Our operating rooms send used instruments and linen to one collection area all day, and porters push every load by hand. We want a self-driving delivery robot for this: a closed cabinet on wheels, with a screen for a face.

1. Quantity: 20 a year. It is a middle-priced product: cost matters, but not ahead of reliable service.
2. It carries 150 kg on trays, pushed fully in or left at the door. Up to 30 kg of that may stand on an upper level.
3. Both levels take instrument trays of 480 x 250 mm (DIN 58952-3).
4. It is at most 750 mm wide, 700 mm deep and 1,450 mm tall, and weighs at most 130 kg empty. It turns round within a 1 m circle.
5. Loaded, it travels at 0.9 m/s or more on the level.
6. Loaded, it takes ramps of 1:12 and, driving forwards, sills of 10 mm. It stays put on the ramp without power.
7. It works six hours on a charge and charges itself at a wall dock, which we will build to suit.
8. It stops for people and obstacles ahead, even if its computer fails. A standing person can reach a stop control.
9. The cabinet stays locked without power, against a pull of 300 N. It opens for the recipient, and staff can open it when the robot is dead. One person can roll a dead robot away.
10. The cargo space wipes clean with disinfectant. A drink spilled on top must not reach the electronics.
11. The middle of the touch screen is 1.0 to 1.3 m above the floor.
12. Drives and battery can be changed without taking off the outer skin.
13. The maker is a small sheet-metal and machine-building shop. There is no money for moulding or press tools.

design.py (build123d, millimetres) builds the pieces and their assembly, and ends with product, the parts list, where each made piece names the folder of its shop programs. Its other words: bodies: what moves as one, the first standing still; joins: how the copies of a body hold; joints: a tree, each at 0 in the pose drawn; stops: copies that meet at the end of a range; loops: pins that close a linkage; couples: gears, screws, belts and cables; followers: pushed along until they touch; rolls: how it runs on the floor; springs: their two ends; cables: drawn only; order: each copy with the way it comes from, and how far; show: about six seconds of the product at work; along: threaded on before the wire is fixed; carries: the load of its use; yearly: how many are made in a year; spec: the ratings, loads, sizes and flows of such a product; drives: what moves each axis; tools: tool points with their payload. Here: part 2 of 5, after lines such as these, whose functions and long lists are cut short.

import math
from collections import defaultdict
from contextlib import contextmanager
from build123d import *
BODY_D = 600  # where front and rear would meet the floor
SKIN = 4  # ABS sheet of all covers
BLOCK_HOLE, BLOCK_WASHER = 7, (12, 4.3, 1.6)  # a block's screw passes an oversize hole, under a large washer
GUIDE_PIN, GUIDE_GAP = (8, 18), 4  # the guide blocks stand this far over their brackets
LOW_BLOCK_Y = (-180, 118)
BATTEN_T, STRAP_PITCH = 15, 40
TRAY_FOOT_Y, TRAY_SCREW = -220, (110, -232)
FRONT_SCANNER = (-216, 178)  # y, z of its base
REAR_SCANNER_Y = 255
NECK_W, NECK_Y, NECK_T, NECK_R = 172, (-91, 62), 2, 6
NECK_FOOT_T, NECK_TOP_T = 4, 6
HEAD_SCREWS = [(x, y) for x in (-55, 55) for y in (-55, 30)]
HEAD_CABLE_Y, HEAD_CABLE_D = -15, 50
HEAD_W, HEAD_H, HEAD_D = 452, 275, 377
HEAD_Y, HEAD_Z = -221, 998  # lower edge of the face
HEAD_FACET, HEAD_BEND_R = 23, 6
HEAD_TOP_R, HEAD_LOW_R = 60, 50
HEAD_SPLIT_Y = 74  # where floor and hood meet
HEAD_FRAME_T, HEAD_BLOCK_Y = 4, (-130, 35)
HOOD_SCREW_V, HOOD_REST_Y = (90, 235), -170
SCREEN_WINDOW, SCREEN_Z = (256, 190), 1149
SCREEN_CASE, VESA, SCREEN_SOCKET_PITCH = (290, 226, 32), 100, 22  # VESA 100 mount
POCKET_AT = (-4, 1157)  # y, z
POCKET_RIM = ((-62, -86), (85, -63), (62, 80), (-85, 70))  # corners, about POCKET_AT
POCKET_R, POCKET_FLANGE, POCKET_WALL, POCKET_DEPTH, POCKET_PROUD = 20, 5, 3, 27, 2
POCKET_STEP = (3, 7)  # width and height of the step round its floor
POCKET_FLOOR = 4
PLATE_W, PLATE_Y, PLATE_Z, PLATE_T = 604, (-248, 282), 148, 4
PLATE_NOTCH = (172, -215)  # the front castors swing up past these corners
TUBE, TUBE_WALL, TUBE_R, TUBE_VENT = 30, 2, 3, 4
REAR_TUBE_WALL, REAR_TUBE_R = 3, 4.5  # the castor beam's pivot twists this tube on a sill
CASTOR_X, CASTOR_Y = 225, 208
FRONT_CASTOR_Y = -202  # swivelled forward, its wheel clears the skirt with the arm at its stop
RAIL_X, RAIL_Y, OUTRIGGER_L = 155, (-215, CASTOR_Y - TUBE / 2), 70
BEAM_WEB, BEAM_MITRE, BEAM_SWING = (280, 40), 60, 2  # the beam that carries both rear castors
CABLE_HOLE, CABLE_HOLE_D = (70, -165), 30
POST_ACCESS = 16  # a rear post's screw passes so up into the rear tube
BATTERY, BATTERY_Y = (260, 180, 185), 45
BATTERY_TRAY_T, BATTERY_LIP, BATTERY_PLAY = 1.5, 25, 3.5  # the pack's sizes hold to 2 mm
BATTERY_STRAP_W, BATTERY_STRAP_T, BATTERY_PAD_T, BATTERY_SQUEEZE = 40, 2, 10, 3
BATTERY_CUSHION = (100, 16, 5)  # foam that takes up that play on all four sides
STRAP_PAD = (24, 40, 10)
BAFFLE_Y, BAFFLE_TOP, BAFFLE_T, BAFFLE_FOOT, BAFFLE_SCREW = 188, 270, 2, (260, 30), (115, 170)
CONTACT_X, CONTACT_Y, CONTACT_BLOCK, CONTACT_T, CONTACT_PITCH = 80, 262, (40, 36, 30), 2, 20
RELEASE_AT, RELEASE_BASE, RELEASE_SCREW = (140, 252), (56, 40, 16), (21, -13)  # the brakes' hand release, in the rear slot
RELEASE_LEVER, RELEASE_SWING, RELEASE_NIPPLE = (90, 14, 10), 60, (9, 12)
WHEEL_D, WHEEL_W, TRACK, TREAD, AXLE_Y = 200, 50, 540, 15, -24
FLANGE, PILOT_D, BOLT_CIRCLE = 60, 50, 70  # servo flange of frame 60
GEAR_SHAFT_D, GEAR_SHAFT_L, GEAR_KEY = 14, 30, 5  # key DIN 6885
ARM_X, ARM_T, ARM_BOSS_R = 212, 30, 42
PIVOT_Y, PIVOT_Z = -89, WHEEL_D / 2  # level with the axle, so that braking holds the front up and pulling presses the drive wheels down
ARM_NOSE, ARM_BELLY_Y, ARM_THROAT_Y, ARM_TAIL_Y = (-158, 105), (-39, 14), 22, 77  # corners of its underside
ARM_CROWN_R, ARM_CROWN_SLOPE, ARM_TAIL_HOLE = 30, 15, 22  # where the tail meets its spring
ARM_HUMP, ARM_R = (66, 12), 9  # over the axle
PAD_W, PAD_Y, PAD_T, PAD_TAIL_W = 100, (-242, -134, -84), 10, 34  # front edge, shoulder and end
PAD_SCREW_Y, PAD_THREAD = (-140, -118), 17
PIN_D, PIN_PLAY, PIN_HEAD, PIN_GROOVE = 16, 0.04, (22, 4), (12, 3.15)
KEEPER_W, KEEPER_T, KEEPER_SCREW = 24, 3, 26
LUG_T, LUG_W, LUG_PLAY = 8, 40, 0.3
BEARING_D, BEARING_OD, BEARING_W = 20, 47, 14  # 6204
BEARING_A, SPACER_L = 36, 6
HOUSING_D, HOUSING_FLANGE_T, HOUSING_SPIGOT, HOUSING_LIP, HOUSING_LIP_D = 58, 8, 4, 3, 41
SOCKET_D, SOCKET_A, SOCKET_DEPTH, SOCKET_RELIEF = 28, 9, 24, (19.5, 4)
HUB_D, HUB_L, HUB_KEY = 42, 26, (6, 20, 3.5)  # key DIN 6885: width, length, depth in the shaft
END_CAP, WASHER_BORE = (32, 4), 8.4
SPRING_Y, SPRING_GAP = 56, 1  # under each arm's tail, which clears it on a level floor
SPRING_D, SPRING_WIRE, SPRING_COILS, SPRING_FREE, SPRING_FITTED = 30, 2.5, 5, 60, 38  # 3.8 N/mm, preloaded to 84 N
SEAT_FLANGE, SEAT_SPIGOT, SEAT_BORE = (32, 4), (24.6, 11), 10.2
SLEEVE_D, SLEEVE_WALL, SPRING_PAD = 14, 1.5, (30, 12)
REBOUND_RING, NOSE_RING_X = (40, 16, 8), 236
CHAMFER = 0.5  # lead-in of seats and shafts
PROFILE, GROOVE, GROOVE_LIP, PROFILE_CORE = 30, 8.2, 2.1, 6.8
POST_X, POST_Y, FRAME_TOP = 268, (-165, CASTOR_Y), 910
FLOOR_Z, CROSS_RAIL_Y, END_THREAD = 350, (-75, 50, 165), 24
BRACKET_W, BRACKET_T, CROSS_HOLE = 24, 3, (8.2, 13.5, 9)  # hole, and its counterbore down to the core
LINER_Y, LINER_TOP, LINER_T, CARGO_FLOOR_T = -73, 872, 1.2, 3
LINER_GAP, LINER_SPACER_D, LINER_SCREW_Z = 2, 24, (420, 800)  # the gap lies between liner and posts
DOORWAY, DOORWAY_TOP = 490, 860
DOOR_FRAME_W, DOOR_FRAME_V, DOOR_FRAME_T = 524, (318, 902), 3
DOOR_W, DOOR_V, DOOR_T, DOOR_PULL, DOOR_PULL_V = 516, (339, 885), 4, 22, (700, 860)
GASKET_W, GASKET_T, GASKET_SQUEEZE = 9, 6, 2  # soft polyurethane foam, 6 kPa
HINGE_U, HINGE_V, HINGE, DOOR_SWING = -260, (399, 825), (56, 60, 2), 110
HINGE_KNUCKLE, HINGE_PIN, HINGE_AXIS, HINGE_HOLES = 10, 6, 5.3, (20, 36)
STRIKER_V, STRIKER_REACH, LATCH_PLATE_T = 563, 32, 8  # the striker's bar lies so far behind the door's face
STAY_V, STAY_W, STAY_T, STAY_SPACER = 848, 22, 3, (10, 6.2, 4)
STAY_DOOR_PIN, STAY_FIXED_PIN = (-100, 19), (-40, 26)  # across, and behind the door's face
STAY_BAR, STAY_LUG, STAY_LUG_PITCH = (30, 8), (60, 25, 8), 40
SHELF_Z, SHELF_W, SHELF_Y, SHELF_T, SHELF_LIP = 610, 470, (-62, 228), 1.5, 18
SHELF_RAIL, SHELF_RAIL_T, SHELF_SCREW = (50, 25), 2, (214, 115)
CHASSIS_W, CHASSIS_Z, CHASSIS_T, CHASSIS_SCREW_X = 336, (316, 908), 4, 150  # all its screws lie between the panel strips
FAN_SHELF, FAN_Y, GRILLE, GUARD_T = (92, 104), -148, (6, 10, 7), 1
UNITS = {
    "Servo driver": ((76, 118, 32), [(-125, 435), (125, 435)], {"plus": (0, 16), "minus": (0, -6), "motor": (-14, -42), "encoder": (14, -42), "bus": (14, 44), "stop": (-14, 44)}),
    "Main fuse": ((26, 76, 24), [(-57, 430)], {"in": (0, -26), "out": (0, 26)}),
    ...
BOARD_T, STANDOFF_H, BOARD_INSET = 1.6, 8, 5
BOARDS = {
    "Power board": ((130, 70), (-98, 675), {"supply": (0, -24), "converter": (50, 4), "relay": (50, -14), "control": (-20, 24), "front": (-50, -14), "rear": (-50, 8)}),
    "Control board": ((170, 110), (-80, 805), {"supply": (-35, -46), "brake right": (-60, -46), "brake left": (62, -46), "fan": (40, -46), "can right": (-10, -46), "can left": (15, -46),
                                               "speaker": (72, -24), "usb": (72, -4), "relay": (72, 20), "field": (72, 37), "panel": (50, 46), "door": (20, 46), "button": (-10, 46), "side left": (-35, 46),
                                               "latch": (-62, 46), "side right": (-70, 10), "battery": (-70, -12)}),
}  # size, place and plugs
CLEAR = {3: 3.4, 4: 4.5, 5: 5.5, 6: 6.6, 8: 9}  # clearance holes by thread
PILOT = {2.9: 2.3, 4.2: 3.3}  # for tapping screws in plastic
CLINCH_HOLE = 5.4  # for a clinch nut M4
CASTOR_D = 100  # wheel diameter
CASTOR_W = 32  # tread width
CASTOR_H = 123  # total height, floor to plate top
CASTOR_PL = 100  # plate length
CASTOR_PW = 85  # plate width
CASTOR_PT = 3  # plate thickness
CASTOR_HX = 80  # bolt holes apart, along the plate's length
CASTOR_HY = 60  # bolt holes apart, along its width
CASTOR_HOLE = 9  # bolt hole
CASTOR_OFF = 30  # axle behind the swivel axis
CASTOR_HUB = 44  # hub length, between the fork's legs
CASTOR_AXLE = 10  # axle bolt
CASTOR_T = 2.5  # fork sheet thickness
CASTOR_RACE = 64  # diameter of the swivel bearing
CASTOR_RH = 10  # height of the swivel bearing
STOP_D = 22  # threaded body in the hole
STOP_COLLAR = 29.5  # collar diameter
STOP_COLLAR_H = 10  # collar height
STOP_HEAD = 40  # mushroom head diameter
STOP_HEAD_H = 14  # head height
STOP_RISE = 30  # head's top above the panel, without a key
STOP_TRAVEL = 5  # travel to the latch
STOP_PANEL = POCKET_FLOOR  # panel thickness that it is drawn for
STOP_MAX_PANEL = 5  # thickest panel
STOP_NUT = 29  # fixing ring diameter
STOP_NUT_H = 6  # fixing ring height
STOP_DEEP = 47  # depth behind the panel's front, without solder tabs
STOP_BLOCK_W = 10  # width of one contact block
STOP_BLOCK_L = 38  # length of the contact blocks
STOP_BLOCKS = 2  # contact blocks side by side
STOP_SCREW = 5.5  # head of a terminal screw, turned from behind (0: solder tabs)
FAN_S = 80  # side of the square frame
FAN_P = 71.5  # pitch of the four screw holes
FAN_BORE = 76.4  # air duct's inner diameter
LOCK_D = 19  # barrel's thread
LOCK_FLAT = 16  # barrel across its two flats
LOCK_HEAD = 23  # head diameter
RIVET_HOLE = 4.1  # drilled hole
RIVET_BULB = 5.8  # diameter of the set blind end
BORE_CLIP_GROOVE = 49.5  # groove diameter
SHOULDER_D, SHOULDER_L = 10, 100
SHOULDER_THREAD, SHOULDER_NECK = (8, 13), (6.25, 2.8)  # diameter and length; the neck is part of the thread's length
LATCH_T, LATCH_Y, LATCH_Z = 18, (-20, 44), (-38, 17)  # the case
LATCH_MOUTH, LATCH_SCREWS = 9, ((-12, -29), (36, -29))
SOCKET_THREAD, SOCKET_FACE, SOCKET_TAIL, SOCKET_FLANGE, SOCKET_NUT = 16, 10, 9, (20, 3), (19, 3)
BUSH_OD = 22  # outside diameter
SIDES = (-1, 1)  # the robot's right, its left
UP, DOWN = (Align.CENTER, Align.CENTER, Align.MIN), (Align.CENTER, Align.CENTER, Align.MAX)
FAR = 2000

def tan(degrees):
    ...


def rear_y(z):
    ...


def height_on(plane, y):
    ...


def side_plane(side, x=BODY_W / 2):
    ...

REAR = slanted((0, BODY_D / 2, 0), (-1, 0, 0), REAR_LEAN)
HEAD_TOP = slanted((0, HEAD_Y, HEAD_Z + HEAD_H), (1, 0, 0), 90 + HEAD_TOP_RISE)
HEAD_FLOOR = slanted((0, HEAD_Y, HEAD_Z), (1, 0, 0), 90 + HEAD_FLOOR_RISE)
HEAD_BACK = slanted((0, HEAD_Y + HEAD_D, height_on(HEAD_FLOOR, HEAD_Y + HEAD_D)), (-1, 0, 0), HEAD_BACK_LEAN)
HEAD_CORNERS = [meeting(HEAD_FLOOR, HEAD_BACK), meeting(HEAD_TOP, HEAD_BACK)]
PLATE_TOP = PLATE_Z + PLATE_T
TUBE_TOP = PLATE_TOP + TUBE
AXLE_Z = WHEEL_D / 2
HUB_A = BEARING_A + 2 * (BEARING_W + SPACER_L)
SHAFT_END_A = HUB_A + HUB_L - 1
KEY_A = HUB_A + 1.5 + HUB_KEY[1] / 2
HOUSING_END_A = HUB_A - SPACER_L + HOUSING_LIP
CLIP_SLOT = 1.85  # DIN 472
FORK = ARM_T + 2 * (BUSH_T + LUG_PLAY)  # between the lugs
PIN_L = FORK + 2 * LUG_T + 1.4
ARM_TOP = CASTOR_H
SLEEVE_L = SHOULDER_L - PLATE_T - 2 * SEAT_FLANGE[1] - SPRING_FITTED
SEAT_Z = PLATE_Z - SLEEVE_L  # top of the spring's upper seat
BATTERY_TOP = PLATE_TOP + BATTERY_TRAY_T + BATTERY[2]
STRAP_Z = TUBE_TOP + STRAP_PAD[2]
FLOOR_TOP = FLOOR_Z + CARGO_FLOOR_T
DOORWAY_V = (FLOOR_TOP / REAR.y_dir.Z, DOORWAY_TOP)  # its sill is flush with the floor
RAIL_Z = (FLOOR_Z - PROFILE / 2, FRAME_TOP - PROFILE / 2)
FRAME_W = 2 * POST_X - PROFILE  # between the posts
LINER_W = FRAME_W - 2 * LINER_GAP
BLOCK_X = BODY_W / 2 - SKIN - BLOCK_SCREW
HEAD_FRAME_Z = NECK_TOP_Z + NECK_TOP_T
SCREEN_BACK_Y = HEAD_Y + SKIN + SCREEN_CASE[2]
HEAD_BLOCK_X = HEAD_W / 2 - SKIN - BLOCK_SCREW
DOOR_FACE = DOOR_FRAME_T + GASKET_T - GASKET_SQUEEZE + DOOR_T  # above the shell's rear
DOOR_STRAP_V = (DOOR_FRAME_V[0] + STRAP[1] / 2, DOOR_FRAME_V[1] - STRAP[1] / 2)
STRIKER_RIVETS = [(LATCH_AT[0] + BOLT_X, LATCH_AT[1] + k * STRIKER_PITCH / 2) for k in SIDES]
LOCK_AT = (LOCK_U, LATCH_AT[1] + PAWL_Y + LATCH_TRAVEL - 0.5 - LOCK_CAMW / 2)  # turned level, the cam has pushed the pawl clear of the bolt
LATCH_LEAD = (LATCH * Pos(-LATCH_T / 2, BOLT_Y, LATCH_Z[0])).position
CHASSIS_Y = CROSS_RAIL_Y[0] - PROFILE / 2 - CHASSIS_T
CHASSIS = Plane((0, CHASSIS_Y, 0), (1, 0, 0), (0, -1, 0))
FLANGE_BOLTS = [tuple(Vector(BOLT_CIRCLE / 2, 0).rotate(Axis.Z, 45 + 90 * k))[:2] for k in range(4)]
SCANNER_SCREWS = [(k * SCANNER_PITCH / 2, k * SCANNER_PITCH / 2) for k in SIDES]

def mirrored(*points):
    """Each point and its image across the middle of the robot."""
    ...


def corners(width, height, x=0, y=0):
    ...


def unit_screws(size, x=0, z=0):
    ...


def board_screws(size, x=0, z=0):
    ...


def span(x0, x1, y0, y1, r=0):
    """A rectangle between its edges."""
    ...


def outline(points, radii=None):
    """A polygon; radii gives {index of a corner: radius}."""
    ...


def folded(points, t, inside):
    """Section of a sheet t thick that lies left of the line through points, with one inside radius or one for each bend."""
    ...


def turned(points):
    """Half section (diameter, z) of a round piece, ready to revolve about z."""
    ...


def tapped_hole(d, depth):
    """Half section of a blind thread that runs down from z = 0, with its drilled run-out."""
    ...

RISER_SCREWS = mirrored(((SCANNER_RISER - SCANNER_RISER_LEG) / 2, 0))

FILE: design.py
def make_neck_top():
    with BuildPart() as top:
        with BuildSketch():
            x, (front, rear) = NECK_W / 2, NECK_Y
            add(outline([(-x, front), (x, front), (x, rear), (-x, rear)], {0: NECK_R + NECK_T, 1: NECK_R + NECK_T}))
            with Locations((0, HEAD_CABLE_Y)):
                Circle(HEAD_CABLE_D / 2, mode=Mode.SUBTRACT)
            with Locations(*HEAD_SCREWS):
                Circle(6 / 2, mode=Mode.SUBTRACT)  # M6
        extrude(amount=NECK_TOP_T)
    return top.part


def make_head_frame():
    """A plate that carries the visor, and an upright for the screen."""
    half, tip, rear = VESA / 2 + 25, HEAD_BLOCK_X + 12, HEAD_BLOCK_Y[1] + 15
    with BuildPart() as frame:
        extrude(Plane.YZ * folded([(SCREEN_BACK_Y, SCREEN_Z + VESA / 2 + 15), (SCREEN_BACK_Y, HEAD_FRAME_Z), (rear, HEAD_FRAME_Z)], HEAD_FRAME_T, HEAD_FRAME_T), half, both=True)
        with BuildSketch(Plane.XY.offset(HEAD_FRAME_Z)):
            add(span(-tip, tip, HEAD_BLOCK_Y[0] - 15, rear, 4))
        extrude(amount=HEAD_FRAME_T)
        with BuildSketch(Plane.XY.offset(HEAD_FRAME_Z)):
            with Locations(*mirrored(*[(HEAD_BLOCK_X, y) for y in HEAD_BLOCK_Y])):
                Circle(BLOCK_HOLE / 2)
            with Locations(*HEAD_SCREWS):
                Circle(CLEAR[6] / 2)
            with Locations((0, HEAD_CABLE_Y)):
                Circle(HEAD_CABLE_D / 2 + 5)  # clears the grommet
        with BuildSketch(Plane.XZ.offset(-SCREEN_BACK_Y)):
            with Locations(*corners(VESA, VESA, 0, SCREEN_Z)):
                Circle(CLEAR[4] / 2)
            with Locations((0, SCREEN_Z)):
                RectangleRounded(76, 60, 10)  # for the screen's plugs
        extrude(amount=HEAD_FRAME_T, both=True, mode=Mode.SUBTRACT)
    return frame.part


def head_plan(inset=0):
    """The head from above, from its face backward: half of it, then the other."""
    x, facet = HEAD_W / 2 - inset, HEAD_FACET - inset * (2 - math.sqrt(2))
    half = [(x - facet, inset), (x, inset + facet)]
    return [(-u, y) for u, y in half[::-1]] + half


def pocket_outline(inset=0):
    with BuildSketch() as rim:
        add(outline([(-y, z) for y, z in POCKET_RIM], dict.fromkeys(range(4), POCKET_R)))
        if inset:
            offset(amount=-inset)
    return rim.sketch


POCKET = side_plane(-1, HEAD_W / 2).location * Location((-POCKET_AT[0], POCKET_AT[1]))


def make_visor():
    """Face, facets and cheeks: one ABS sheet, bent hot."""
    with BuildPart() as head:
        plan = [(x, HEAD_Y + y) for x, y in head_plan()] + [(HEAD_W / 2, HEAD_D), (-HEAD_W / 2, HEAD_D)]
        extrude(outline(plan, dict.fromkeys(range(4), HEAD_BEND_R + SKIN)), FAR)
        profile = [(HEAD_Y - 10, height_on(HEAD_FLOOR, HEAD_Y - 10)), *HEAD_CORNERS, (HEAD_Y - 10, height_on(HEAD_TOP, HEAD_Y - 10))]
        extrude(Plane.YZ * outline(profile, {1: HEAD_LOW_R, 2: HEAD_TOP_R}), HEAD_W, both=True, mode=Mode.INTERSECT)
    with BuildPart() as visor:
        thicken([f for f in head.faces() if abs(f.normal_at().Z) < 0.01], -SKIN)
        with BuildSketch(Plane.XZ.offset(-HEAD_Y)):
            with Locations((0, SCREEN_Z)):
                RectangleRounded(*SCREEN_WINDOW, 2)
        with BuildSketch(POCKET):
            add(pocket_outline(POCKET_FLANGE - 0.2))
        extrude(amount=2 * SKIN, both=True, mode=Mode.SUBTRACT)
    return visor.part


def head_infill(plane, rear, gap):
    """What fits between the visor's walls, in a plane that rises from the face."""
    plan = [(x, (y + 0.6) / plane.y_dir.Y + SKIN * plane.y_dir.Z * (plane is HEAD_FLOOR)) for x, y in head_plan(SKIN + gap)]
    return outline(plan + [(plan[-1][0], rear), (plan[0][0], rear)], dict.fromkeys(range(4), HEAD_BEND_R))


def make_head_floor():
    with BuildPart() as floor:
        with BuildSketch():
            add(head_infill(HEAD_FLOOR, HEAD_SPLIT_Y - HEAD_Y, 0))
            add(span(-NECK_W / 2 - 3, NECK_W / 2 + 3, NECK_Y[0] - 1 - HEAD_Y, FAR, 5), mode=Mode.SUBTRACT)
        extrude(amount=SKIN)
    return floor.part


def make_hood():
    """Top and back of the head."""
    section = [(HEAD_SPLIT_Y + 0.5, height_on(HEAD_FLOOR, HEAD_SPLIT_Y + 0.5)), *HEAD_CORNERS, (HEAD_Y, HEAD_Z + HEAD_H)]
    with BuildPart() as hood:
        extrude(Plane.YZ * folded(section, SKIN, (HEAD_LOW_R - SKIN, HEAD_TOP_R - SKIN)), HEAD_W / 2 - SKIN - 0.3, both=True)
        extrude(HEAD_TOP * (span(-HEAD_W, HEAD_W, -10, 2 * HEAD_FACET) - head_infill(HEAD_TOP, FAR, 0.3)), 2 * SKIN, both=True, mode=Mode.SUBTRACT)
        with BuildSketch(HEAD_BACK):
            with Locations(*mirrored(*[(HEAD_BLOCK_X, v) for v in HOOD_SCREW_V])):
                Circle(BLOCK_HOLE / 2)
            with Locations((0, HOOD_SCREW_V[1] - 30)):
                with GridLocations(0, 12, 1, 4):
                    SlotOverall(140, 5)  # vents
        extrude(amount=2 * SKIN, both=True, mode=Mode.SUBTRACT)
    return hood.part


def make_stop_pocket():
    with BuildPart() as pocket:
        extrude(pocket_outline(), POCKET_PROUD)
        fillet(pocket.edges().group_by(Axis.Z)[-1], 1)
        extrude(pocket_outline(POCKET_FLANGE), -POCKET_DEPTH - POCKET_FLOOR)
        extrude(pocket_outline(POCKET_FLANGE + POCKET_WALL), POCKET_DEPTH - POCKET_STEP[1], both=True, mode=Mode.SUBTRACT)
        extrude(pocket_outline(POCKET_FLANGE + POCKET_WALL + POCKET_STEP[0]), -POCKET_DEPTH, mode=Mode.SUBTRACT)
        fillet(pocket.edges().filter_by_position(Axis.Z, -POCKET_DEPTH - 0.1, -POCKET_DEPTH + 0.1), 1)
        Hole(22.3 / 2)  # IEC 60947-5-1
    return pocket.part


# ---- Chassis
REAR_SCANNER_SCREWS = [(x, REAR_SCANNER_Y + y) for x, y in RISER_SCREWS]
RELEASE_SCREWS = [(RELEASE_AT[0] + x, RELEASE_AT[1] + y) for x, y in mirrored(RELEASE_SCREW)]
FRONT_POSTS, REAR_POSTS = (mirrored((POST_X, y)) for y in POST_Y)
LOW_BLOCK_SCREWS = mirrored(*[(BLOCK_X, y) for y in LOW_BLOCK_Y])
CONTACT_SCREWS = mirrored(*[(CONTACT_X + k * CONTACT_PITCH / 2, CONTACT_Y + 6) for k in SIDES])


def make_base_plate():
    x, (front, rear), (notch_x, notch_y) = PLATE_W / 2, PLATE_Y, PLATE_NOTCH
    wheel = TRACK / 2 - WHEEL_W / 2 - 4
    half = [(notch_x, front), (notch_x, notch_y), (x, notch_y), (x, rear)]
    with BuildPart() as plate:
        with BuildSketch():
            add(outline(half + [(-u, y) for u, y in half[::-1]], dict(enumerate((10, 2, 15, 50, 50, 15, 2, 10)))))
            for s in SIDES:
                add(span(s * wheel, s * PLATE_W, AXLE_Y - WHEEL_D / 2 - 2, AXLE_Y + WHEEL_D / 2, 5), mode=Mode.SUBTRACT)
                add(span(s * (ARM_X + 8), s * x, AXLE_Y - 30, AXLE_Y + 25, 5), mode=Mode.SUBTRACT)  # for the bearing housing's flange
            holes = {CLEAR[8]: FRONT_POSTS, POST_ACCESS: REAR_POSTS, BLOCK_HOLE: LOW_BLOCK_SCREWS, CABLE_HOLE_D: mirrored(CABLE_HOLE),
                     CLEAR[4]: CONTACT_SCREWS + REAR_SCANNER_SCREWS + mirrored(TRAY_SCREW),
                     CLEAR[3]: [(u, v + FRONT_SCANNER[0]) for u, v in SCANNER_SCREWS], RELEASE_NIPPLE[0] + 1: [RELEASE_AT], SHOULDER_D + 1: mirrored((ARM_X, SPRING_Y)),
                     4: mirrored(BAFFLE_SCREW) + RELEASE_SCREWS}  # the last are tapped M4
            for d, places in holes.items():
                with Locations(*places):
                    Circle(d / 2, mode=Mode.SUBTRACT)
        extrude(amount=PLATE_T)
    return plate.part


def tube_section(wall=TUBE_WALL, r=TUBE_R):
    with BuildSketch() as section:
        RectangleRounded(TUBE, TUBE, r)
        RectangleRounded(TUBE - 2 * wall, TUBE - 2 * wall, r - wall, mode=Mode.SUBTRACT)
    return section.sketch


def make_base_rail():
    with BuildPart() as rail:
        extrude(Plane.XZ.offset(-RAIL_Y[1]) * tube_section(), RAIL_Y[1] - RAIL_Y[0])
    return rail.part


def make_outrigger():
    """Carries the cross tube on, over the pivot lugs."""
    with BuildPart() as tube:
        extrude(Plane.YZ * tube_section(), OUTRIGGER_L)
    return tube.part


BEARER_L = POST_X + PROFILE / 2 - RAIL_X - TUBE / 2


def make_post_bearer():
    """Carries a front post's load to the rail."""
    with BuildPart() as tube:
        extrude(Plane.YZ * tube_section(), BEARER_L)
    return tube.part


def make_strap_pad():
    with BuildPart() as pad:
        with BuildSketch():
            RectangleRounded(*STRAP_PAD[:2], 2)
            Circle(6 / 2, mode=Mode.SUBTRACT)  # M6
        extrude(amount=STRAP_PAD[2])
    return pad.part


def make_cross_tube():
    with BuildPart() as tube:
        extrude(Plane.YZ * tube_section(), RAIL_X - TUBE / 2, both=True)
        Cylinder(TUBE_VENT / 2, TUBE, align=UP, mode=Mode.SUBTRACT)  # vent for welding
    return tube.part


REAR_TUBE_L = 2 * POST_X + PROFILE


def make_rear_tube():
    """Both rear posts stand on it; it carries their load in to the castor beam's pivot."""
    with BuildPart() as tube:
        extrude(Plane.YZ * tube_section(REAR_TUBE_WALL, REAR_TUBE_R), REAR_TUBE_L / 2, both=True)
        with Locations(*mirrored((POST_X, 0))):
            Cylinder(CLEAR[8] / 2, TUBE, align=UP, mode=Mode.SUBTRACT)
            Cylinder(POST_ACCESS / 2, TUBE, align=DOWN, mode=Mode.SUBTRACT)
    return tube.part


def make_spring_pad():
    """Butts on a base rail, and takes the thread of a spring's shoulder screw."""
    width, t = SPRING_PAD
    with BuildPart() as pad:
        with BuildSketch():
            add(span(RAIL_X + TUBE / 2 - ARM_X, width / 2, -width / 2, width / 2, 2))
            Circle(SHOULDER_THREAD[0] / 2, mode=Mode.SUBTRACT)  # M8
        extrude(amount=t)
    return pad.part


def make_pivot_lug():
    r, top = LUG_W / 2, PLATE_Z - PIVOT_Z
    with BuildPart() as lug:
        with BuildSketch():
            add(outline([(-r, -r), (r, -r), (r, top), (-r, top)], {0: r - 1, 1: r - 1}))
            Circle(PIN_D / 2, mode=Mode.SUBTRACT)
            with Locations((0, KEEPER_SCREW)):
                Circle(6 / 2, mode=Mode.SUBTRACT)  # M6
        extrude(amount=LUG_T / 2, both=True)
    return lug.part


def make_lug_bridge():
    """Ties the castor beam's two lugs into a clevis, which carries a sill's blow up into the rear tube."""
    with BuildPart() as bridge:
        with BuildSketch():
            Rectangle(LUG_W, FORK)
        extrude(amount=LUG_T)
    return bridge.part


def make_castor_beam():
    """Carries both rear castors, and rocks about its middle; its waist passes between the pivot lugs."""
    quarter = [(LUG_W / 2 + 5, PAD_TAIL_W / 2), (CASTOR_X - CASTOR_PL / 2, CASTOR_PW / 2), (CASTOR_X + CASTOR_PL / 2, CASTOR_PW / 2)]
    half = quarter + [(x, -y) for x, y in quarter[::-1]]
    with BuildPart() as beam:
        with BuildSketch():
            add(outline(half + [(-x, -y) for x, y in half], dict.fromkeys(range(12), 8)))
            with Locations(*mirrored(*corners(CASTOR_HX, CASTOR_HY, CASTOR_X))):
                Circle(8 / 2, mode=Mode.SUBTRACT)  # M8
        extrude(amount=PAD_T)
    return beam.part


def make_beam_web():
    """About its pivot, with y up; it is welded under the beam."""
    (length, depth), top = BEAM_WEB, CASTOR_H - PIVOT_Z
    with BuildPart() as web:
        half = [(length / 2 - depth * tan(BEAM_MITRE), top - depth), (length / 2, top)]
        extrude(outline(half + [(-x, y) for x, y in half[::-1]]), ARM_T / 2, both=True)
        Hole(BUSH_OD / 2)
        chamfer(web.edges().filter_by(GeomType.CIRCLE), CHAMFER)
    return web.part


def make_battery_tray():
    y = BATTERY[1] / 2 + BATTERY_PLAY + BATTERY_TRAY_T
    with BuildPart() as tray:
        extrude(Plane.YZ * folded([(-y, BATTERY_LIP), (-y, 0), (y, 0), (y, BATTERY_LIP)], BATTERY_TRAY_T, BATTERY_TRAY_T), BATTERY[0] / 2 - 5, both=True)
    return tray.part


def make_battery_strap():
    """The thick pad under it presses on a pack of any height within the tolerance."""
    x, top, tip = BATTERY[0] / 2 + BATTERY_PLAY, BATTERY_TOP + BATTERY_PAD_T - BATTERY_SQUEEZE - STRAP_Z, RAIL_X + TUBE / 2
    with BuildPart() as strap:
        extrude(Plane.XZ * folded([(-tip, 0), (-x, 0), (-x, top), (x, top), (x, 0), (tip, 0)], BATTERY_STRAP_T, BATTERY_STRAP_T), BATTERY_STRAP_W / 2, both=True)
        with BuildSketch():
            with GridLocations(2 * RAIL_X, 0, 2, 1):
                SlotOverall(CLEAR[6] + 3, CLEAR[6])
        extrude(amount=BATTERY_STRAP_T, mode=Mode.SUBTRACT)
    return strap.part


def make_battery_pad():
    with BuildPart() as pad:
        with BuildSketch():
            RectangleRounded(BATTERY[0] - 20, BATTERY_STRAP_W, 3)
        extrude(amount=-BATTERY_PAD_T)
    return pad.part


def make_battery_cushion():
    with BuildPart() as cushion:
        with BuildSketch():
            RectangleRounded(*BATTERY_CUSHION[:2], 3)
        extrude(amount=BATTERY_CUSHION[2])
    return cushion.part


def make_rear_baffle():
    """The back wall of the rear slot."""
    (width, reach), back = BAFFLE_FOOT, BAFFLE_Y + BAFFLE_T
    with BuildPart() as baffle:
        extrude(Plane.YZ * folded([(back - reach, PLATE_TOP), (back, PLATE_TOP), (back, BAFFLE_TOP)], BAFFLE_T, BAFFLE_T), width / 2, both=True)
        with BuildSketch(Plane.XZ.offset(-BAFFLE_Y)):
            add(span(2 - PLATE_W / 2, PLATE_W / 2 - 2, PLATE_TOP + 8, BAFFLE_TOP, 4))
            with Locations(*mirrored((RAIL_X, PLATE_TOP + TUBE / 2))):
                RectangleRounded(TUBE + 8, TUBE + 8, 4, mode=Mode.SUBTRACT)  # for the base rails
        extrude(amount=-BAFFLE_T)
        with BuildSketch(Plane.XY.offset(PLATE_TOP)):
            with Locations(*mirrored(BAFFLE_SCREW)):
                Circle(CLEAR[4] / 2)
        extrude(amount=BAFFLE_T, mode=Mode.SUBTRACT)
    return baffle.part


def make_contact_block():
    with BuildPart() as block:
        Box(*CONTACT_BLOCK, align=UP)
        chamfer(block.edges().filter_by(Axis.X).group_by(Axis.Z)[-1], CONTACT_T)
        with Locations(*[(k * CONTACT_PITCH / 2, y) for k in SIDES for y in (-6, 6)]):
            Hole(PILOT[4.2] / 2)  # the rear pair from below, the front pair from above
    return block.part


def make_charging_contact():
    width, depth, height = CONTACT_BLOCK
    with BuildPart() as contact:
        extrude(Plane.YZ * folded([(-depth / 2 - 12, height), (depth / 2, height), (depth / 2, 10)], CONTACT_T, CONTACT_T), width / 2 - 2, both=True)
        with Locations(*[(k * CONTACT_PITCH / 2, -6) for k in SIDES]):
            Hole(CLEAR[4] / 2)
        with Locations((0, -depth / 2 - 6)):
            Hole(CLEAR[3] / 2)  # the lead is soldered in here
    return contact.part


# ---- Drive modules
def arm_outline():
    """About the axle: x is the robot's y, y is up. The nose reaches over the front castor's wheel, and the tail is crowned over its spring."""
    belly, (hump, rise), slope = AXLE_Z - ARM_BOSS_R, ARM_HUMP, tan(ARM_CROWN_SLOPE)
    crown = SEAT_Z + SPRING_GAP - ARM_CROWN_R * (math.hypot(1, slope) - 1)
    under = [ARM_NOSE, *[(y, belly) for y in ARM_BELLY_Y], *[(y, crown + abs(y - SPRING_Y) * slope) for y in (ARM_THROAT_Y, SPRING_Y, ARM_TAIL_Y)]]
    over = [(AXLE_Y + k * (hump / 2 + rise - up), ARM_TOP + up) for k, up in ((1, 0), (1, rise), (-1, rise), (-1, 0))]
    points = under + [(ARM_TAIL_Y, ARM_TOP), *over, (ARM_NOSE[0], ARM_TOP)]
    return outline([(y - AXLE_Y, z - AXLE_Z) for y, z in points], dict(enumerate((3, ARM_BOSS_R, ARM_BOSS_R, ARM_R, ARM_CROWN_R, 5, 2, ARM_R, ARM_R, ARM_R, ARM_R))))


ARM_PIVOT = (PIVOT_Y - AXLE_Y, PIVOT_Z - AXLE_Z)
ARM_THREADS = [(y - AXLE_Y, ARM_TOP - AXLE_Z, 0) for y in PAD_SCREW_Y]
ARM_TAIL_AT, ARM_TAIL_DEPTH = (SPRING_Y - AXLE_Y, ARM_TOP - AXLE_Z, 0), ARM_TOP - SEAT_Z


def make_swing_arm():
    """A rocker: the front castor stands under its nose and the drive wheel behind its pivot, so both share whatever load comes on it."""
    with BuildPart() as arm:
        extrude(arm_outline(), ARM_T / 2, both=True)
        Hole(PILOT_D / 2)
        with Locations(ARM_PIVOT):
            Hole(BUSH_OD / 2)
        chamfer([e for e in arm.edges().filter_by(GeomType.CIRCLE) if e.is_closed], CHAMFER)
        with Locations(*FLANGE_BOLTS):
            Hole(CLEAR[5] / 2)
        with BuildPart(mode=Mode.PRIVATE) as thread:
            revolve(tapped_hole(8, PAD_THREAD))
        with Locations(*[Location(at, (-90, 0, 0)) for at in ARM_THREADS]):
            add(thread.part, mode=Mode.SUBTRACT)
        with Locations(Location(ARM_TAIL_AT, (-90, 0, 0))):
            Cylinder(ARM_TAIL_HOLE / 2, ARM_TAIL_DEPTH, align=DOWN, mode=Mode.SUBTRACT)  # swings clear of the spring's sleeve
    return arm.part


def make_castor_pad():
    """About the arm's middle plane; its tail passes between the pivot lugs. Turned over, it serves the other side."""
    x, (front, shoulder, end) = CASTOR_X - ARM_X, PAD_Y
    points = [(x - PAD_W / 2, front), (x + PAD_W / 2, front), (x + PAD_W / 2, shoulder), (PAD_TAIL_W / 2, shoulder), (PAD_TAIL_W / 2, end), (-PAD_TAIL_W / 2, end), (-PAD_TAIL_W / 2, shoulder), (x - PAD_W / 2, shoulder)]
    with BuildPart() as pad:
        with BuildSketch():
            add(outline(points, dict(enumerate((8, 8, 20, 5, 5, 5, 5, 8)))))
            with Locations(*corners(CASTOR_HX, CASTOR_HY, x, FRONT_CASTOR_Y)):
                Circle(8 / 2, mode=Mode.SUBTRACT)  # M8
            with Locations(*[(0, y) for y in PAD_SCREW_Y]):
                Circle(CLEAR[8] / 2, mode=Mode.SUBTRACT)
        extrude(amount=PAD_T / 2, both=True)
    return pad.part


SPIGOT_D, HOUSING_A, C = PILOT_D - 0.04, ARM_T - HOUSING_SPIGOT, CHAMFER
HOUSING_NOSE = [(HOUSING_D - 2 * C, HOUSING_END_A), (HOUSING_D, HOUSING_END_A - C), (HOUSING_D, ARM_T + HOUSING_FLANGE_T), (2 * ARM_BOSS_R, ARM_T + HOUSING_FLANGE_T)]
HOUSING_SPIGOT_SIDE = [(SPIGOT_D - 0.6, HOUSING_A), (SPIGOT_D, HOUSING_A + 0.3), (SPIGOT_D, ARM_T), (2 * ARM_BOSS_R, ARM_T)]

HOUSING_BORE = [(BEARING_OD + 2 * C, HOUSING_A), (BEARING_OD, HOUSING_A + C), (BEARING_OD, HOUSING_END_A - HOUSING_LIP), (HOUSING_LIP_D, HOUSING_END_A - HOUSING_LIP), (HOUSING_LIP_D, HOUSING_END_A)]


def make_bearing_housing():
    with BuildPart() as housing:
        revolve(turned(HOUSING_SPIGOT_SIDE + HOUSING_NOSE[::-1] + HOUSING_BORE[::-1]))
        with Locations((0, 0, BEARING_A)):
            Cylinder(BORE_CLIP_GROOVE / 2, CLIP_SLOT, align=DOWN, mode=Mode.SUBTRACT)
        with Locations(*FLANGE_BOLTS):
            Hole(CLEAR[5] / 2)
    return housing.part


SEAT_FIT, HUB_FIT = BEARING_D + 0.01, BEARING_D - 0.02  # k6 under the bearings, a slip fit under the wheel
SHAFT_JOURNAL = [(HUB_FIT - 2 * C, SHAFT_END_A), (HUB_FIT, SHAFT_END_A - C), (HUB_FIT, HUB_A - SPACER_L + 1), (SEAT_FIT, HUB_A - SPACER_L), (SEAT_FIT, BEARING_A), (SOCKET_D, BEARING_A)]
SHAFT_SOCKET = [(SOCKET_D - 2 * C, SOCKET_A), (SOCKET_D, SOCKET_A + C), (SOCKET_D, BEARING_A)]
SHAFT_BORE = [(GEAR_SHAFT_D + 2 * C, SOCKET_A), (GEAR_SHAFT_D, SOCKET_A + C), (GEAR_SHAFT_D, SOCKET_A + SOCKET_DEPTH)]
SHAFT_THREAD, RELIEF_A = 18, SOCKET_A + SOCKET_DEPTH - 1
GEAR_KEYWAY = GEAR_SHAFT_D / 2 + 2.3


def keyway_outline():
    with BuildSketch() as slot:
        SlotOverall(HUB_KEY[1], HUB_KEY[0])
    return slot.sketch


def make_wheel_shaft():
    with BuildPart() as shaft:
        revolve(turned([(0, SHAFT_END_A), *SHAFT_JOURNAL, *SHAFT_SOCKET[-2::-1], *SHAFT_BORE, (0, SOCKET_A + SOCKET_DEPTH)]))
        with Locations((0, 0, RELIEF_A)):
            Cylinder(SOCKET_RELIEF[0] / 2, SOCKET_RELIEF[1], align=DOWN, mode=Mode.SUBTRACT)  # the broach runs out here
        extrude(span(0, GEAR_KEYWAY, -GEAR_KEY / 2, GEAR_KEY / 2), RELIEF_A - 1, mode=Mode.SUBTRACT)
        with BuildSketch(Plane((BEARING_D / 2 - HUB_KEY[2], 0, KEY_A), (0, 0, 1), (1, 0, 0))):
            add(keyway_outline())
        extrude(amount=BEARING_D, mode=Mode.SUBTRACT)
        revolve(Pos(0, 0, SHAFT_END_A) * tapped_hole(8, SHAFT_THREAD), mode=Mode.SUBTRACT)
    return shaft.part


INNER_SPACER, OUTER_SPACER = (27, BEARING_D + 0.1, SPACER_L), (BEARING_OD - 0.2, HOUSING_LIP_D, SPACER_L)


def ring(outside, bore, length, align=UP):
    with BuildPart() as part:
        Cylinder(outside / 2, length, align=align)
        Hole(bore / 2)
    return part.part


def make_inner_spacer():
    return ring(*INNER_SPACER)


def make_outer_spacer():
    return ring(*OUTER_SPACER)


def make_end_cap():
    return ring(END_CAP[0], WASHER_BORE, END_CAP[1])


PIN_SHANK = [(PIN_D - PIN_PLAY - 2 * C, -PIN_L), (PIN_D - PIN_PLAY, C - PIN_L), (PIN_D - PIN_PLAY, PIN_GROOVE[1]), (PIN_HEAD[0], PIN_GROOVE[1]), (PIN_HEAD[0], PIN_GROOVE[1] + PIN_HEAD[1])]


def make_pivot_pin():
    """About the face of its lug. It is held at its head alone, so it is drawn without reaching behind the wheel."""
    with BuildPart() as pin:
        revolve(turned([(0, -PIN_L), *PIN_SHANK, (0, PIN_SHANK[-1][1])]))
        add(ring(PIN_HEAD[0], *PIN_GROOVE), mode=Mode.SUBTRACT)
    return pin.part


def make_pin_keeper():
    """A fork that lies in the pin's groove, and is screwed to the lug."""
    with BuildPart() as keeper:
        with BuildSketch():
            add(span(-PIN_D / 2, KEEPER_SCREW + 9, -KEEPER_W / 2, KEEPER_W / 2, 2))
            with Locations((-PIN_D / 2, 0)):
                SlotCenterToCenter(PIN_D, PIN_GROOVE[0] + 0.4, mode=Mode.SUBTRACT)
            with Locations((KEEPER_SCREW, 0)):
                Circle(CLEAR[6] / 2, mode=Mode.SUBTRACT)
        extrude(amount=KEEPER_T)
    return keeper.part


def make_rebound_ring():
    return ring(*REBOUND_RING)


def ring_reach(swing):
    """From a pivot to the middle of a rubber ring, on a castor's pad, that meets the base plate at that swing."""
    top = CASTOR_H + PAD_T + REBOUND_RING[2] - PIVOT_Z
    return ((PLATE_Z - PIVOT_Z) * math.hypot(1, tan(swing)) - top) / tan(swing) - REBOUND_RING[0] / 2


def make_pitch_spring():
    return ring(SPRING_D, SPRING_D - 2 * SPRING_WIRE, SPRING_FITTED)


SEAT_L = SEAT_FLANGE[1] + SEAT_SPIGOT[1]
SEAT_OUTSIDE = [(SEAT_SPIGOT[0] - 2 * C, SEAT_L), (SEAT_SPIGOT[0], SEAT_L - C), (SEAT_SPIGOT[0], SEAT_FLANGE[1]), SEAT_FLANGE, (SEAT_FLANGE[0], 0)]


def make_spring_seat():
    with BuildPart() as seat:
        revolve(turned([(SEAT_BORE, SEAT_L), *SEAT_OUTSIDE, (SEAT_BORE, 0)]))
    return seat.part


def make_spring_sleeve():
    """Keeps the upper seat down, and so the spring preloaded and off the arm."""
    return ring(SLEEVE_D, SLEEVE_D - 2 * SLEEVE_WALL, SLEEVE_L)


# ---- Upper frame
def profile_section():
    edge, lip = PROFILE / 2, PROFILE / 2 - GROOVE_LIP
    half = [(GROOVE / 2, edge + 1), (GROOVE / 2, lip), (8.3, lip), (8.3, 10.3), (4, 6)]
    with BuildSketch() as section:
        RectangleRounded(PROFILE, PROFILE, 2)
        with PolarLocations(0, 4):
            add(outline(half + [(-x, y) for x, y in half[::-1]]), mode=Mode.SUBTRACT)
        Circle(PROFILE_CORE / 2, mode=Mode.SUBTRACT)
        with GridLocations(23.2, 23.2, 2, 2):
            Circle(3.4 / 2, mode=Mode.SUBTRACT)
    return section.sketch


# Length, cross holes from +y at these heights, and the ends that are tapped M8
PROFILES = {
    "Post": (FRAME_TOP - PLATE_TOP, [z - PLATE_TOP for z in RAIL_Z], (0,)),
    "Rear post": (FRAME_TOP - TUBE_TOP, [z - TUBE_TOP for z in RAIL_Z], (0,)),
    "Side rail": (POST_Y[1] - POST_Y[0] - PROFILE, [y - POST_Y[0] - PROFILE / 2 for y in CROSS_RAIL_Y], (0, 1)),
    "Cross rail": (FRAME_W, [], (0, 1)),
}


def profile_bar(length, holes, ends):
    with BuildPart() as bar:
        extrude(profile_section(), length)
        with Locations(*[(0, 0, end * length) for end in ends]):
            Cylinder(8 / 2, 2 * END_THREAD, mode=Mode.SUBTRACT)
        for z in holes:
            with Locations(Location((0, PROFILE / 2, z), (-90, 0, 0))):
                CounterBoreHole(CROSS_HOLE[0] / 2, CROSS_HOLE[1] / 2, CROSS_HOLE[2])
    return bar.part


def make_post():
    return profile_bar(*PROFILES["Post"])


def make_rear_post():
    return profile_bar(*PROFILES["Rear post"])


def make_side_rail():
    return profile_bar(*PROFILES["Side rail"])


def make_cross_rail():
    return profile_bar(*PROFILES["Cross rail"])


def make_shell_bracket():
    reach = BLOCK_X - POST_X
    with BuildPart() as bracket:
        with BuildSketch():
            add(span(-13, reach + 10, -BRACKET_W / 2, BRACKET_W / 2, 3))
            SlotOverall(11, CLEAR[6], mode=Mode.SUBTRACT)
            with Locations((reach, 0)):
                SlotOverall(GUIDE_PIN[0] + 5, GUIDE_PIN[0] + 0.6, rotation=90, mode=Mode.SUBTRACT)
        extrude(amount=-BRACKET_T)
    return bracket.part


CHASSIS_SCREWS = mirrored(*[(CHASSIS_SCREW_X, z) for z in RAIL_Z])
UNIT_SCREWS = [p for size, places, _ in UNITS.values() for at in places for p in unit_screws(size, *at)]
STANDOFFS = [p for size, at, _ in BOARDS.values() for p in board_screws(size, *at)]


def grille():
    """Slots across the fan's duct, too narrow for a finger."""
    width, pitch, count = GRILLE
    with BuildSketch() as slots:
        for k in range(count):
            y = (k - count // 2) * pitch
            length = math.sqrt(FAN_BORE**2 / 4 - y**2) - (pitch - width) / 2
            with Locations((0, y)):
                with GridLocations(length + pitch - width, 0, 2, 1):
                    SlotOverall(length, width)
    return slots.sketch


def make_fan_guard():
    with BuildPart() as guard:
        with BuildSketch():
            RectangleRounded(FAN_S + 4, FAN_S, 4)
            add(grille(), mode=Mode.SUBTRACT)
            with GridLocations(FAN_P, FAN_P, 2, 2):
                Circle(CLEAR[4] / 2, mode=Mode.SUBTRACT)
        extrude(amount=-GUARD_T)
    return guard.part


def make_electronics_plate():
    (low, top), back = CHASSIS_Z, CHASSIS_Y + CHASSIS_T
    with BuildPart() as plate:
        extrude(Plane.YZ * folded([(back - FAN_SHELF[1], low), (back, low), (back, top)], CHASSIS_T, CHASSIS_T), FAN_SHELF[0] / 2, both=True)
        extrude(CHASSIS * span(-CHASSIS_W / 2, CHASSIS_W / 2, low + 10, top, 5), -CHASSIS_T)
        with BuildSketch(CHASSIS):
            for d, places in {CLEAR[6]: CHASSIS_SCREWS, 4: UNIT_SCREWS, 4.2: STANDOFFS}.items():  # the units' holes are tapped M4
                with Locations(*places):
                    Circle(d / 2)
        with BuildSketch(Plane((0, FAN_Y, low + CHASSIS_T))):
            add(grille())
            with GridLocations(FAN_P, FAN_P, 2, 2):
                Circle(4 / 2)  # M4
        extrude(amount=-CHASSIS_T, mode=Mode.SUBTRACT)
    return plate.part


def bare_board(size):
    with BuildPart() as board:
        with BuildSketch():
            RectangleRounded(*size, 3)
            with Locations(*board_screws(size)):
                Circle(3.2 / 2, mode=Mode.SUBTRACT)
        extrude(amount=BOARD_T)
    return board.part


def make_power_board():
    return bare_board(BOARDS["Power board"][0])


def make_control_board():
    return bare_board(BOARDS["Control board"][0])


# ---- Cargo space and door
def make_liner_wall():
    x = LINER_W / 2
    with BuildPart() as wall:
        extrude(Plane.XY.offset(FLOOR_TOP) * folded([(-x, BODY_D), (-x, LINER_Y), (x, LINER_Y), (x, BODY_D)], LINER_T, 2), LINER_TOP - FLOOR_TOP)
        split(bisect_by=REAR, keep=Keep.BOTTOM)
        with BuildSketch(Plane.YZ):
            with Locations(*[(POST_Y[1], z) for z in LINER_SCREW_Z]):
                Circle(CLEAR[6] / 2)
        extrude(amount=LINER_W, both=True, mode=Mode.SUBTRACT)
        with BuildSketch(Plane.XZ.offset(-LINER_Y)):
            with Locations((LATCH_LEAD.X, LATCH_LEAD.Z)):
                Circle(SOCKET_THREAD / 2 + 0.1)  # for the latch's socket
        extrude(amount=-LINER_T, mode=Mode.SUBTRACT)
    return wall.part


def make_latch_plate():
    """Welded to the liner's wall and to the back of the door frame, which takes the pull."""
    with BuildPart() as plate:
        with BuildSketch():
            add(span(*LATCH_Y, LATCH_Z[0] - 2, STRIKER_REACH - DOOR_FACE, 2))
            with Locations(*LATCH_SCREWS):
                Circle(6 / 2, mode=Mode.SUBTRACT)  # M6
        extrude(amount=LATCH_PLATE_T)
    return plate.part


def make_liner_spacer():
    """Fills the gap to a post at a screw, where the thin wall can give a little."""
    return ring(LINER_SPACER_D, CLEAR[6], LINER_GAP)


def liner_plan(z):
    return span(-LINER_W / 2, LINER_W / 2, LINER_Y, rear_y(z), 1)


def make_cargo_floor():
    """One plain sheet, welded tight all round, that is wiped out over the doorway's sill."""
    with BuildPart() as floor:
        extrude(liner_plan(FLOOR_TOP), CARGO_FLOOR_T)
    return floor.part


def make_liner_roof():
    with BuildPart() as roof:
        extrude(liner_plan(LINER_TOP + LINER_T), LINER_T)
    return roof.part


def make_door_frame():
    root, tip, half = DOOR_FRAME_W / 2, HINGE[0] / 2 + 4 - HINGE_U, HINGE[1] / 2 + 3
    with BuildPart() as frame:
        with BuildSketch():
            add(span(-DOOR_FRAME_W / 2, DOOR_FRAME_W / 2, *DOOR_FRAME_V, 10))
            add([outline([(root, v - 2 * half), (tip, v - half), (tip, v + half), (root, v + 2 * half)], {1: 8, 2: 8}) for v in HINGE_V])  # ears under the hinges
            add(span(-DOORWAY / 2, DOORWAY / 2, *DOORWAY_V, 4), mode=Mode.SUBTRACT)
            with Locations(*[(HINGE_HOLES[0] - HINGE_U, v + k * HINGE_HOLES[1] / 2) for v in HINGE_V for k in SIDES]):
                Circle(RIVET_BULB / 2 + 1, mode=Mode.SUBTRACT)  # room for the rivets' ends
            with Locations(*mirrored(*[(STRAP_PITCH / 2, v) for v in DOOR_STRAP_V])):
                Circle(CLEAR[4] / 2, mode=Mode.SUBTRACT)
        extrude(amount=DOOR_FRAME_T)
    return frame.part


def make_door_gasket():
    with BuildPart() as gasket:
        with BuildSketch():
            for grow, mode in ((2 + GASKET_W, Mode.ADD), (2, Mode.SUBTRACT)):
                add(span(-DOORWAY / 2 - grow, DOORWAY / 2 + grow, DOORWAY_V[0] - grow, DOORWAY_V[1] + grow, 4 + grow), mode=mode)
        extrude(amount=GASKET_T)
    return gasket.part


def make_hinge_packer():
    with BuildPart() as packer:
        with BuildSketch():
            add(span(-HINGE[0] / 2 - 1, -10, -HINGE[1] / 2, HINGE[1] / 2, 2))
            with Locations(*[(-HINGE_HOLES[0], k * HINGE_HOLES[1] / 2) for k in SIDES]):
                Circle(RIVET_HOLE / 2, mode=Mode.SUBTRACT)
        extrude(amount=DOOR_FRAME_T - DOOR_FACE)
    return packer.part


def make_door():
    """Its outer face lies on z = 0, and y runs down it; a tab at the free edge is turned out as a pull."""
    pull = DOOR_W / 2 + 2 * DOOR_T + 2
    with BuildPart() as door:
        extrude(Plane.XZ.offset(DOOR_PULL_V[0] - sum(DOOR_V)) * folded([(0, -DOOR_T), (pull, -DOOR_T), (pull, DOOR_PULL)], DOOR_T, DOOR_T), DOOR_PULL_V[1] - DOOR_PULL_V[0])
        fillet(door.edges().filter_by(Axis.X).group_by(Axis.Z)[-1], 10)
        extrude(span(-DOOR_W / 2, DOOR_W / 2, *DOOR_V, 10), -DOOR_T)
        with BuildSketch():
            with Locations(LOCK_AT):
                Circle(LOCK_D / 2 + 0.1)
                Rectangle(LOCK_HEAD, LOCK_FLAT + 0.2, mode=Mode.INTERSECT)
            with Locations(*[(HINGE_U + HINGE_HOLES[0], v + k * HINGE_HOLES[1] / 2) for v in HINGE_V for k in SIDES], *STRIKER_RIVETS):
                Circle(RIVET_HOLE / 2)
            with Locations(*STAY_LUG_SCREWS):
                Circle(CLEAR[4] / 2)
        extrude(amount=-DOOR_T, mode=Mode.SUBTRACT)
    return door.part


# The stay lies square to the hinge pins: x runs across the door, y inward from its face, and z down.
STAY_LUG_SCREWS = [(STAY_DOOR_PIN[0] + k * STAY_LUG_PITCH / 2, sum(DOOR_V) - STAY_V - STAY_LUG[2] / 2) for k in SIDES]
STAY_SHUT = Vector(STAY_FIXED_PIN) - Vector(STAY_DOOR_PIN)
STAY_HINGE = Vector(HINGE_U, -HINGE_AXIS)
STAY_OPEN = Vector(STAY_FIXED_PIN) - STAY_HINGE - (Vector(STAY_DOOR_PIN) - STAY_HINGE).rotate(Axis.Z, -DOOR_SWING)
STAY_PLAY, STAY_LUG_THREAD, STAY_DROP = 0.4, 10, DOORWAY_TOP - STAY_V


def make_door_stay():
    """The end of its slot stops the door."""
    start, end = STAY_SHUT.length - 5, STAY_OPEN.length - STAY_PLAY / 2
    with BuildPart() as stay:
        with BuildSketch():
            with Locations((end / 2, 0)):
                SlotCenterToCenter(end, STAY_W)
            with Locations(((start + end) / 2, 0)):
                SlotCenterToCenter(end - start, STAY_SPACER[0] + STAY_PLAY, mode=Mode.SUBTRACT)
            Circle((STAY_SPACER[0] + STAY_PLAY) / 2, mode=Mode.SUBTRACT)
        extrude(amount=STAY_T)
    return stay.part


def make_stay_bar():
    """A lintel behind the door frame, so the stay's pull goes straight back to the hinges."""
    half, (width, t) = LINER_W / 2 - LINER_T, STAY_BAR
    with BuildPart() as bar:
        with BuildSketch():
            add(span(-half, half, -width / 2, width / 2))
            with Locations((STAY_FIXED_PIN[0], 0)):
                Circle(6 / 2, mode=Mode.SUBTRACT)  # M6
        extrude(amount=-t)
    return bar.part


def make_stay_lug():
    """The face that lies on the door is y = 0."""
    with BuildPart() as lug:
        Box(*STAY_LUG, align=(Align.CENTER, Align.MIN, Align.MAX))
        with Locations((0, STAY_DOOR_PIN[1] - DOOR_T)):
            Hole(6 / 2)  # M6
        with BuildPart(mode=Mode.PRIVATE) as thread:
            revolve(tapped_hole(4, STAY_LUG_THREAD))
        with Locations(*[Location((k * STAY_LUG_PITCH / 2, 0, -STAY_LUG[2] / 2), (90, 0, 0)) for k in SIDES]):
            add(thread.part, mode=Mode.SUBTRACT)
    return lug.part


SHELF_L = SHELF_Y[1] - SHELF_Y[0]


def make_shelf_rail():
    """About the middle of its upper corner at the wall; the leg points to -x."""
    with BuildPart() as rail:
        extrude(Plane.XZ * folded([(0, -SHELF_RAIL[1]), (0, 0), (-SHELF_RAIL[0], 0)], SHELF_RAIL_T, SHELF_RAIL_T), SHELF_L / 2, both=True)
        with Locations(*[(SHELF_SCREW[0] + LINER_T - LINER_W / 2, k * SHELF_SCREW[1]) for k in SIDES]):
            Hole(CLINCH_HOLE / 2)
    return rail.part


def make_shelf():
    y = SHELF_L / 2
    with BuildPart() as shelf:
        extrude(Plane.YZ * folded([(-y, SHELF_LIP), (-y, 0), (y, 0), (y, SHELF_LIP)], SHELF_T, SHELF_T), SHELF_W / 2, both=True)
        fillet(shelf.edges().filter_by(Axis.Y).group_by(Axis.Z)[-1], 8)
        with GridLocations(2 * SHELF_SCREW[0], 2 * SHELF_SCREW[1], 2, 2):
            Hole(CLEAR[4] / 2)
    return shelf.part


# ---- Bought units
def make_castor_plate():
    with BuildPart() as plate:
        with Locations((0, 0, -CASTOR_PT / 2)):
            Box(CASTOR_PL, CASTOR_PW, CASTOR_PT)
        fillet(plate.edges().filter_by(Axis.Z), 2.5 * CASTOR_PT)
        with GridLocations(CASTOR_HX, CASTOR_HY, 2, 2):
            Hole(CASTOR_HOLE / 2)
        with Locations((0, 0, -CASTOR_PT)):  # upper ball race
            Cone(0.36 * CASTOR_RACE, 0.46 * CASTOR_RACE, 0.45 * CASTOR_RH, rotation=(180, 0, 0), align=(Align.CENTER, Align.CENTER, Align.MIN))
        floor = CASTOR_PT + CASTOR_RH + CASTOR_T
        with Locations((0, 0, -floor / 2 - 0.2)):  # king pin, riveted under the fork
            Cylinder(CASTOR_AXLE / 2 + 1, floor + 0.4 - CASTOR_PT)
        with Locations((0, 0, -floor - 0.2)):
            Cone(0.8 * CASTOR_AXLE + 1, 0.6 * CASTOR_AXLE, 0.3 * CASTOR_AXLE, rotation=(180, 0, 0), align=(Align.CENTER, Align.CENTER, Align.MIN))
        Cylinder(0.8 * CASTOR_AXLE, CASTOR_PT, mode=Mode.SUBTRACT)  # the pin's head lies sunk in the plate
    return plate.part


def make_castor_fork():
    top, axle = -CASTOR_PT - CASTOR_RH, CASTOR_D / 2 - CASTOR_H
    with BuildPart() as fork:
        with BuildSketch(Plane.YZ):  # bent sheet: a crown and two legs
            with Locations((0, top - CASTOR_H)):
                RectangleRounded(CASTOR_HUB + 2 * CASTOR_T, 2 * CASTOR_H, 2.5 * CASTOR_T)
                RectangleRounded(CASTOR_HUB, 2 * CASTOR_H - 2 * CASTOR_T, 1.5 * CASTOR_T, mode=Mode.SUBTRACT)
        extrude(amount=2 * CASTOR_D, both=True)
        with BuildSketch(Plane.XZ):  # outline from the side
            with Locations((-CASTOR_OFF, axle)):
                Circle(1.3 * CASTOR_AXLE)
            with Locations((0, top - CASTOR_RH / 2)):
                Rectangle(CASTOR_RACE, CASTOR_RH)
            make_hull()
        extrude(amount=CASTOR_D, both=True, mode=Mode.INTERSECT)
        with Locations((0, 0, top)):  # lower ball race
            Cone(CASTOR_RACE / 2, 0.46 * CASTOR_RACE, 0.5 * CASTOR_RH, align=(Align.CENTER, Align.CENTER, Align.MIN))
        with Locations((0, 0, top)):
            Cylinder(CASTOR_AXLE / 2 + 1.1, 3 * CASTOR_RH, mode=Mode.SUBTRACT)
        with Locations(Location((-CASTOR_OFF, 0, axle), (90, 0, 0))):
            Cylinder(CASTOR_AXLE / 2, CASTOR_HUB + 2 * CASTOR_T + 1.6 * CASTOR_AXLE)
        for side in (-1, 1):  # bolt head and nut
            with BuildSketch(Plane((-CASTOR_OFF, side * (CASTOR_HUB / 2 + CASTOR_T), axle), (1, 0, 0), (0, side, 0))):
                RegularPolygon(0.8 * CASTOR_AXLE, 6, major_radius=False)
            extrude(amount=0.65 * CASTOR_AXLE)
    return fork.part


def make_castor_wheel():
    with BuildPart() as wheel:
        with Locations(Location((-CASTOR_OFF, 0, CASTOR_D / 2 - CASTOR_H), (90, 0, 0))):
            Cylinder(CASTOR_D / 2, CASTOR_W)
        fillet(wheel.edges().filter_by(GeomType.CIRCLE), 0.16 * CASTOR_W)
        for side in (-1, 1):
            with Locations(Location((-CASTOR_OFF, side * CASTOR_W / 2, CASTOR_D / 2 - CASTOR_H), (90, 0, 0))):
                Cylinder(0.38 * CASTOR_D, 0.06 * CASTOR_W, mode=Mode.SUBTRACT)  # the rim lies in from the tread
                Cylinder(0.33 * CASTOR_D, 0.6 * CASTOR_W, mode=Mode.SUBTRACT)
        with Locations(Location((-CASTOR_OFF, 0, CASTOR_D / 2 - CASTOR_H), (90, 0, 0))):
            Cylinder(0.9 * CASTOR_AXLE + 2, CASTOR_HUB - 0.4)
            Cylinder(CASTOR_AXLE / 2 + 0.1, 2 * CASTOR_HUB, mode=Mode.SUBTRACT)
    return wheel.part


def make_stop_body():
    with BuildPart() as body:
        Cylinder(STOP_COLLAR / 2, STOP_COLLAR_H, align=(Align.CENTER, Align.CENTER, Align.MIN))
        fillet(body.edges().group_by(Axis.Z)[-1], 1.2)
        Cylinder(STOP_D / 2, STOP_MAX_PANEL + STOP_NUT_H + 2, rotation=(180, 0, 0), align=(Align.CENTER, Align.CENTER, Align.MIN))
        with Locations((0, 0, STOP_COLLAR_H)):
            Cylinder(0.41 * STOP_D + 0.15, 2 * STOP_TRAVEL + 2, mode=Mode.SUBTRACT)  # the head's stem slides here
    return body.part


def make_stop_head():
    with BuildPart() as head:
        with Locations((0, 0, STOP_RISE - STOP_HEAD_H / 2)):
            Cylinder(STOP_HEAD / 2, STOP_HEAD_H)
        fillet(head.edges().group_by(Axis.Z)[-1], 0.7 * STOP_HEAD_H)
        fillet(head.edges().group_by(Axis.Z)[0], 1.5)
        with Locations((0, 0, STOP_COLLAR_H - 0.8)):
            Cylinder(0.41 * STOP_D, STOP_RISE - STOP_COLLAR_H - 2, align=(Align.CENTER, Align.CENTER, Align.MIN))
        with BuildSketch(Plane.XY.offset(STOP_RISE)):  # arrows that show the way to turn
            for a in (0, 120, 240):
                SlotArc(CenterArc((0, 0), 0.19 * STOP_HEAD, a, 60), 0.035 * STOP_HEAD)
                with Locations(Location((0.19 * STOP_HEAD * math.cos(math.radians(a)), 0.19 * STOP_HEAD * math.sin(math.radians(a)), 0), (0, 0, a + 30))):
                    RegularPolygon(0.07 * STOP_HEAD, 3)
        extrude(amount=-0.7, mode=Mode.SUBTRACT)
    return head.part


def make_stop_nut():
    with BuildPart() as nut:
        with Locations((0, 0, -STOP_PANEL - STOP_NUT_H / 2)):
            Cylinder(STOP_NUT / 2, STOP_NUT_H)
            with PolarLocations(STOP_NUT / 2, 12):
                Cylinder(0.05 * STOP_NUT, STOP_NUT_H, mode=Mode.SUBTRACT)
            Cylinder(STOP_D / 2, STOP_NUT_H, mode=Mode.SUBTRACT)
    return nut.part


def make_stop_contacts():
    top = -STOP_MAX_PANEL - STOP_NUT_H - 2
    with BuildPart() as contacts:
        with Locations((0, 0, top - 3)):
            Box(STOP_COLLAR, STOP_COLLAR, 6)  # coupling on the body's end
        fillet(contacts.edges().filter_by(Axis.Z), 2)
        with Locations((0, 0, (top - 6 - STOP_DEEP) / 2)):
            with GridLocations(STOP_BLOCK_W, 0, STOP_BLOCKS, 1):
                Box(STOP_BLOCK_W - 0.3, STOP_BLOCK_L, STOP_DEEP + top - 6)
        with GridLocations(STOP_BLOCK_W, STOP_BLOCK_L, STOP_BLOCKS, 2):
            with Locations((0, 0, 8 - STOP_DEEP)):
                Box(4.5, 12, 4.5, mode=Mode.SUBTRACT)  # the wire goes in at the block's end
        with GridLocations(STOP_BLOCK_W, STOP_BLOCK_L - 10, STOP_BLOCKS, 2):
            with Locations((0, 0, -STOP_DEEP)):
                Cylinder(STOP_SCREW / 2 + 0.5, 6, mode=Mode.SUBTRACT)
            with Locations((0, 0, 2.2 - STOP_DEEP)):
                Cylinder(STOP_SCREW / 2, 2.4)  # terminal screw, sunk
            with Locations((0, 0, 1 - STOP_DEEP)):
                Box(STOP_SCREW, 1, 1.6, mode=Mode.SUBTRACT)
    return contacts.part
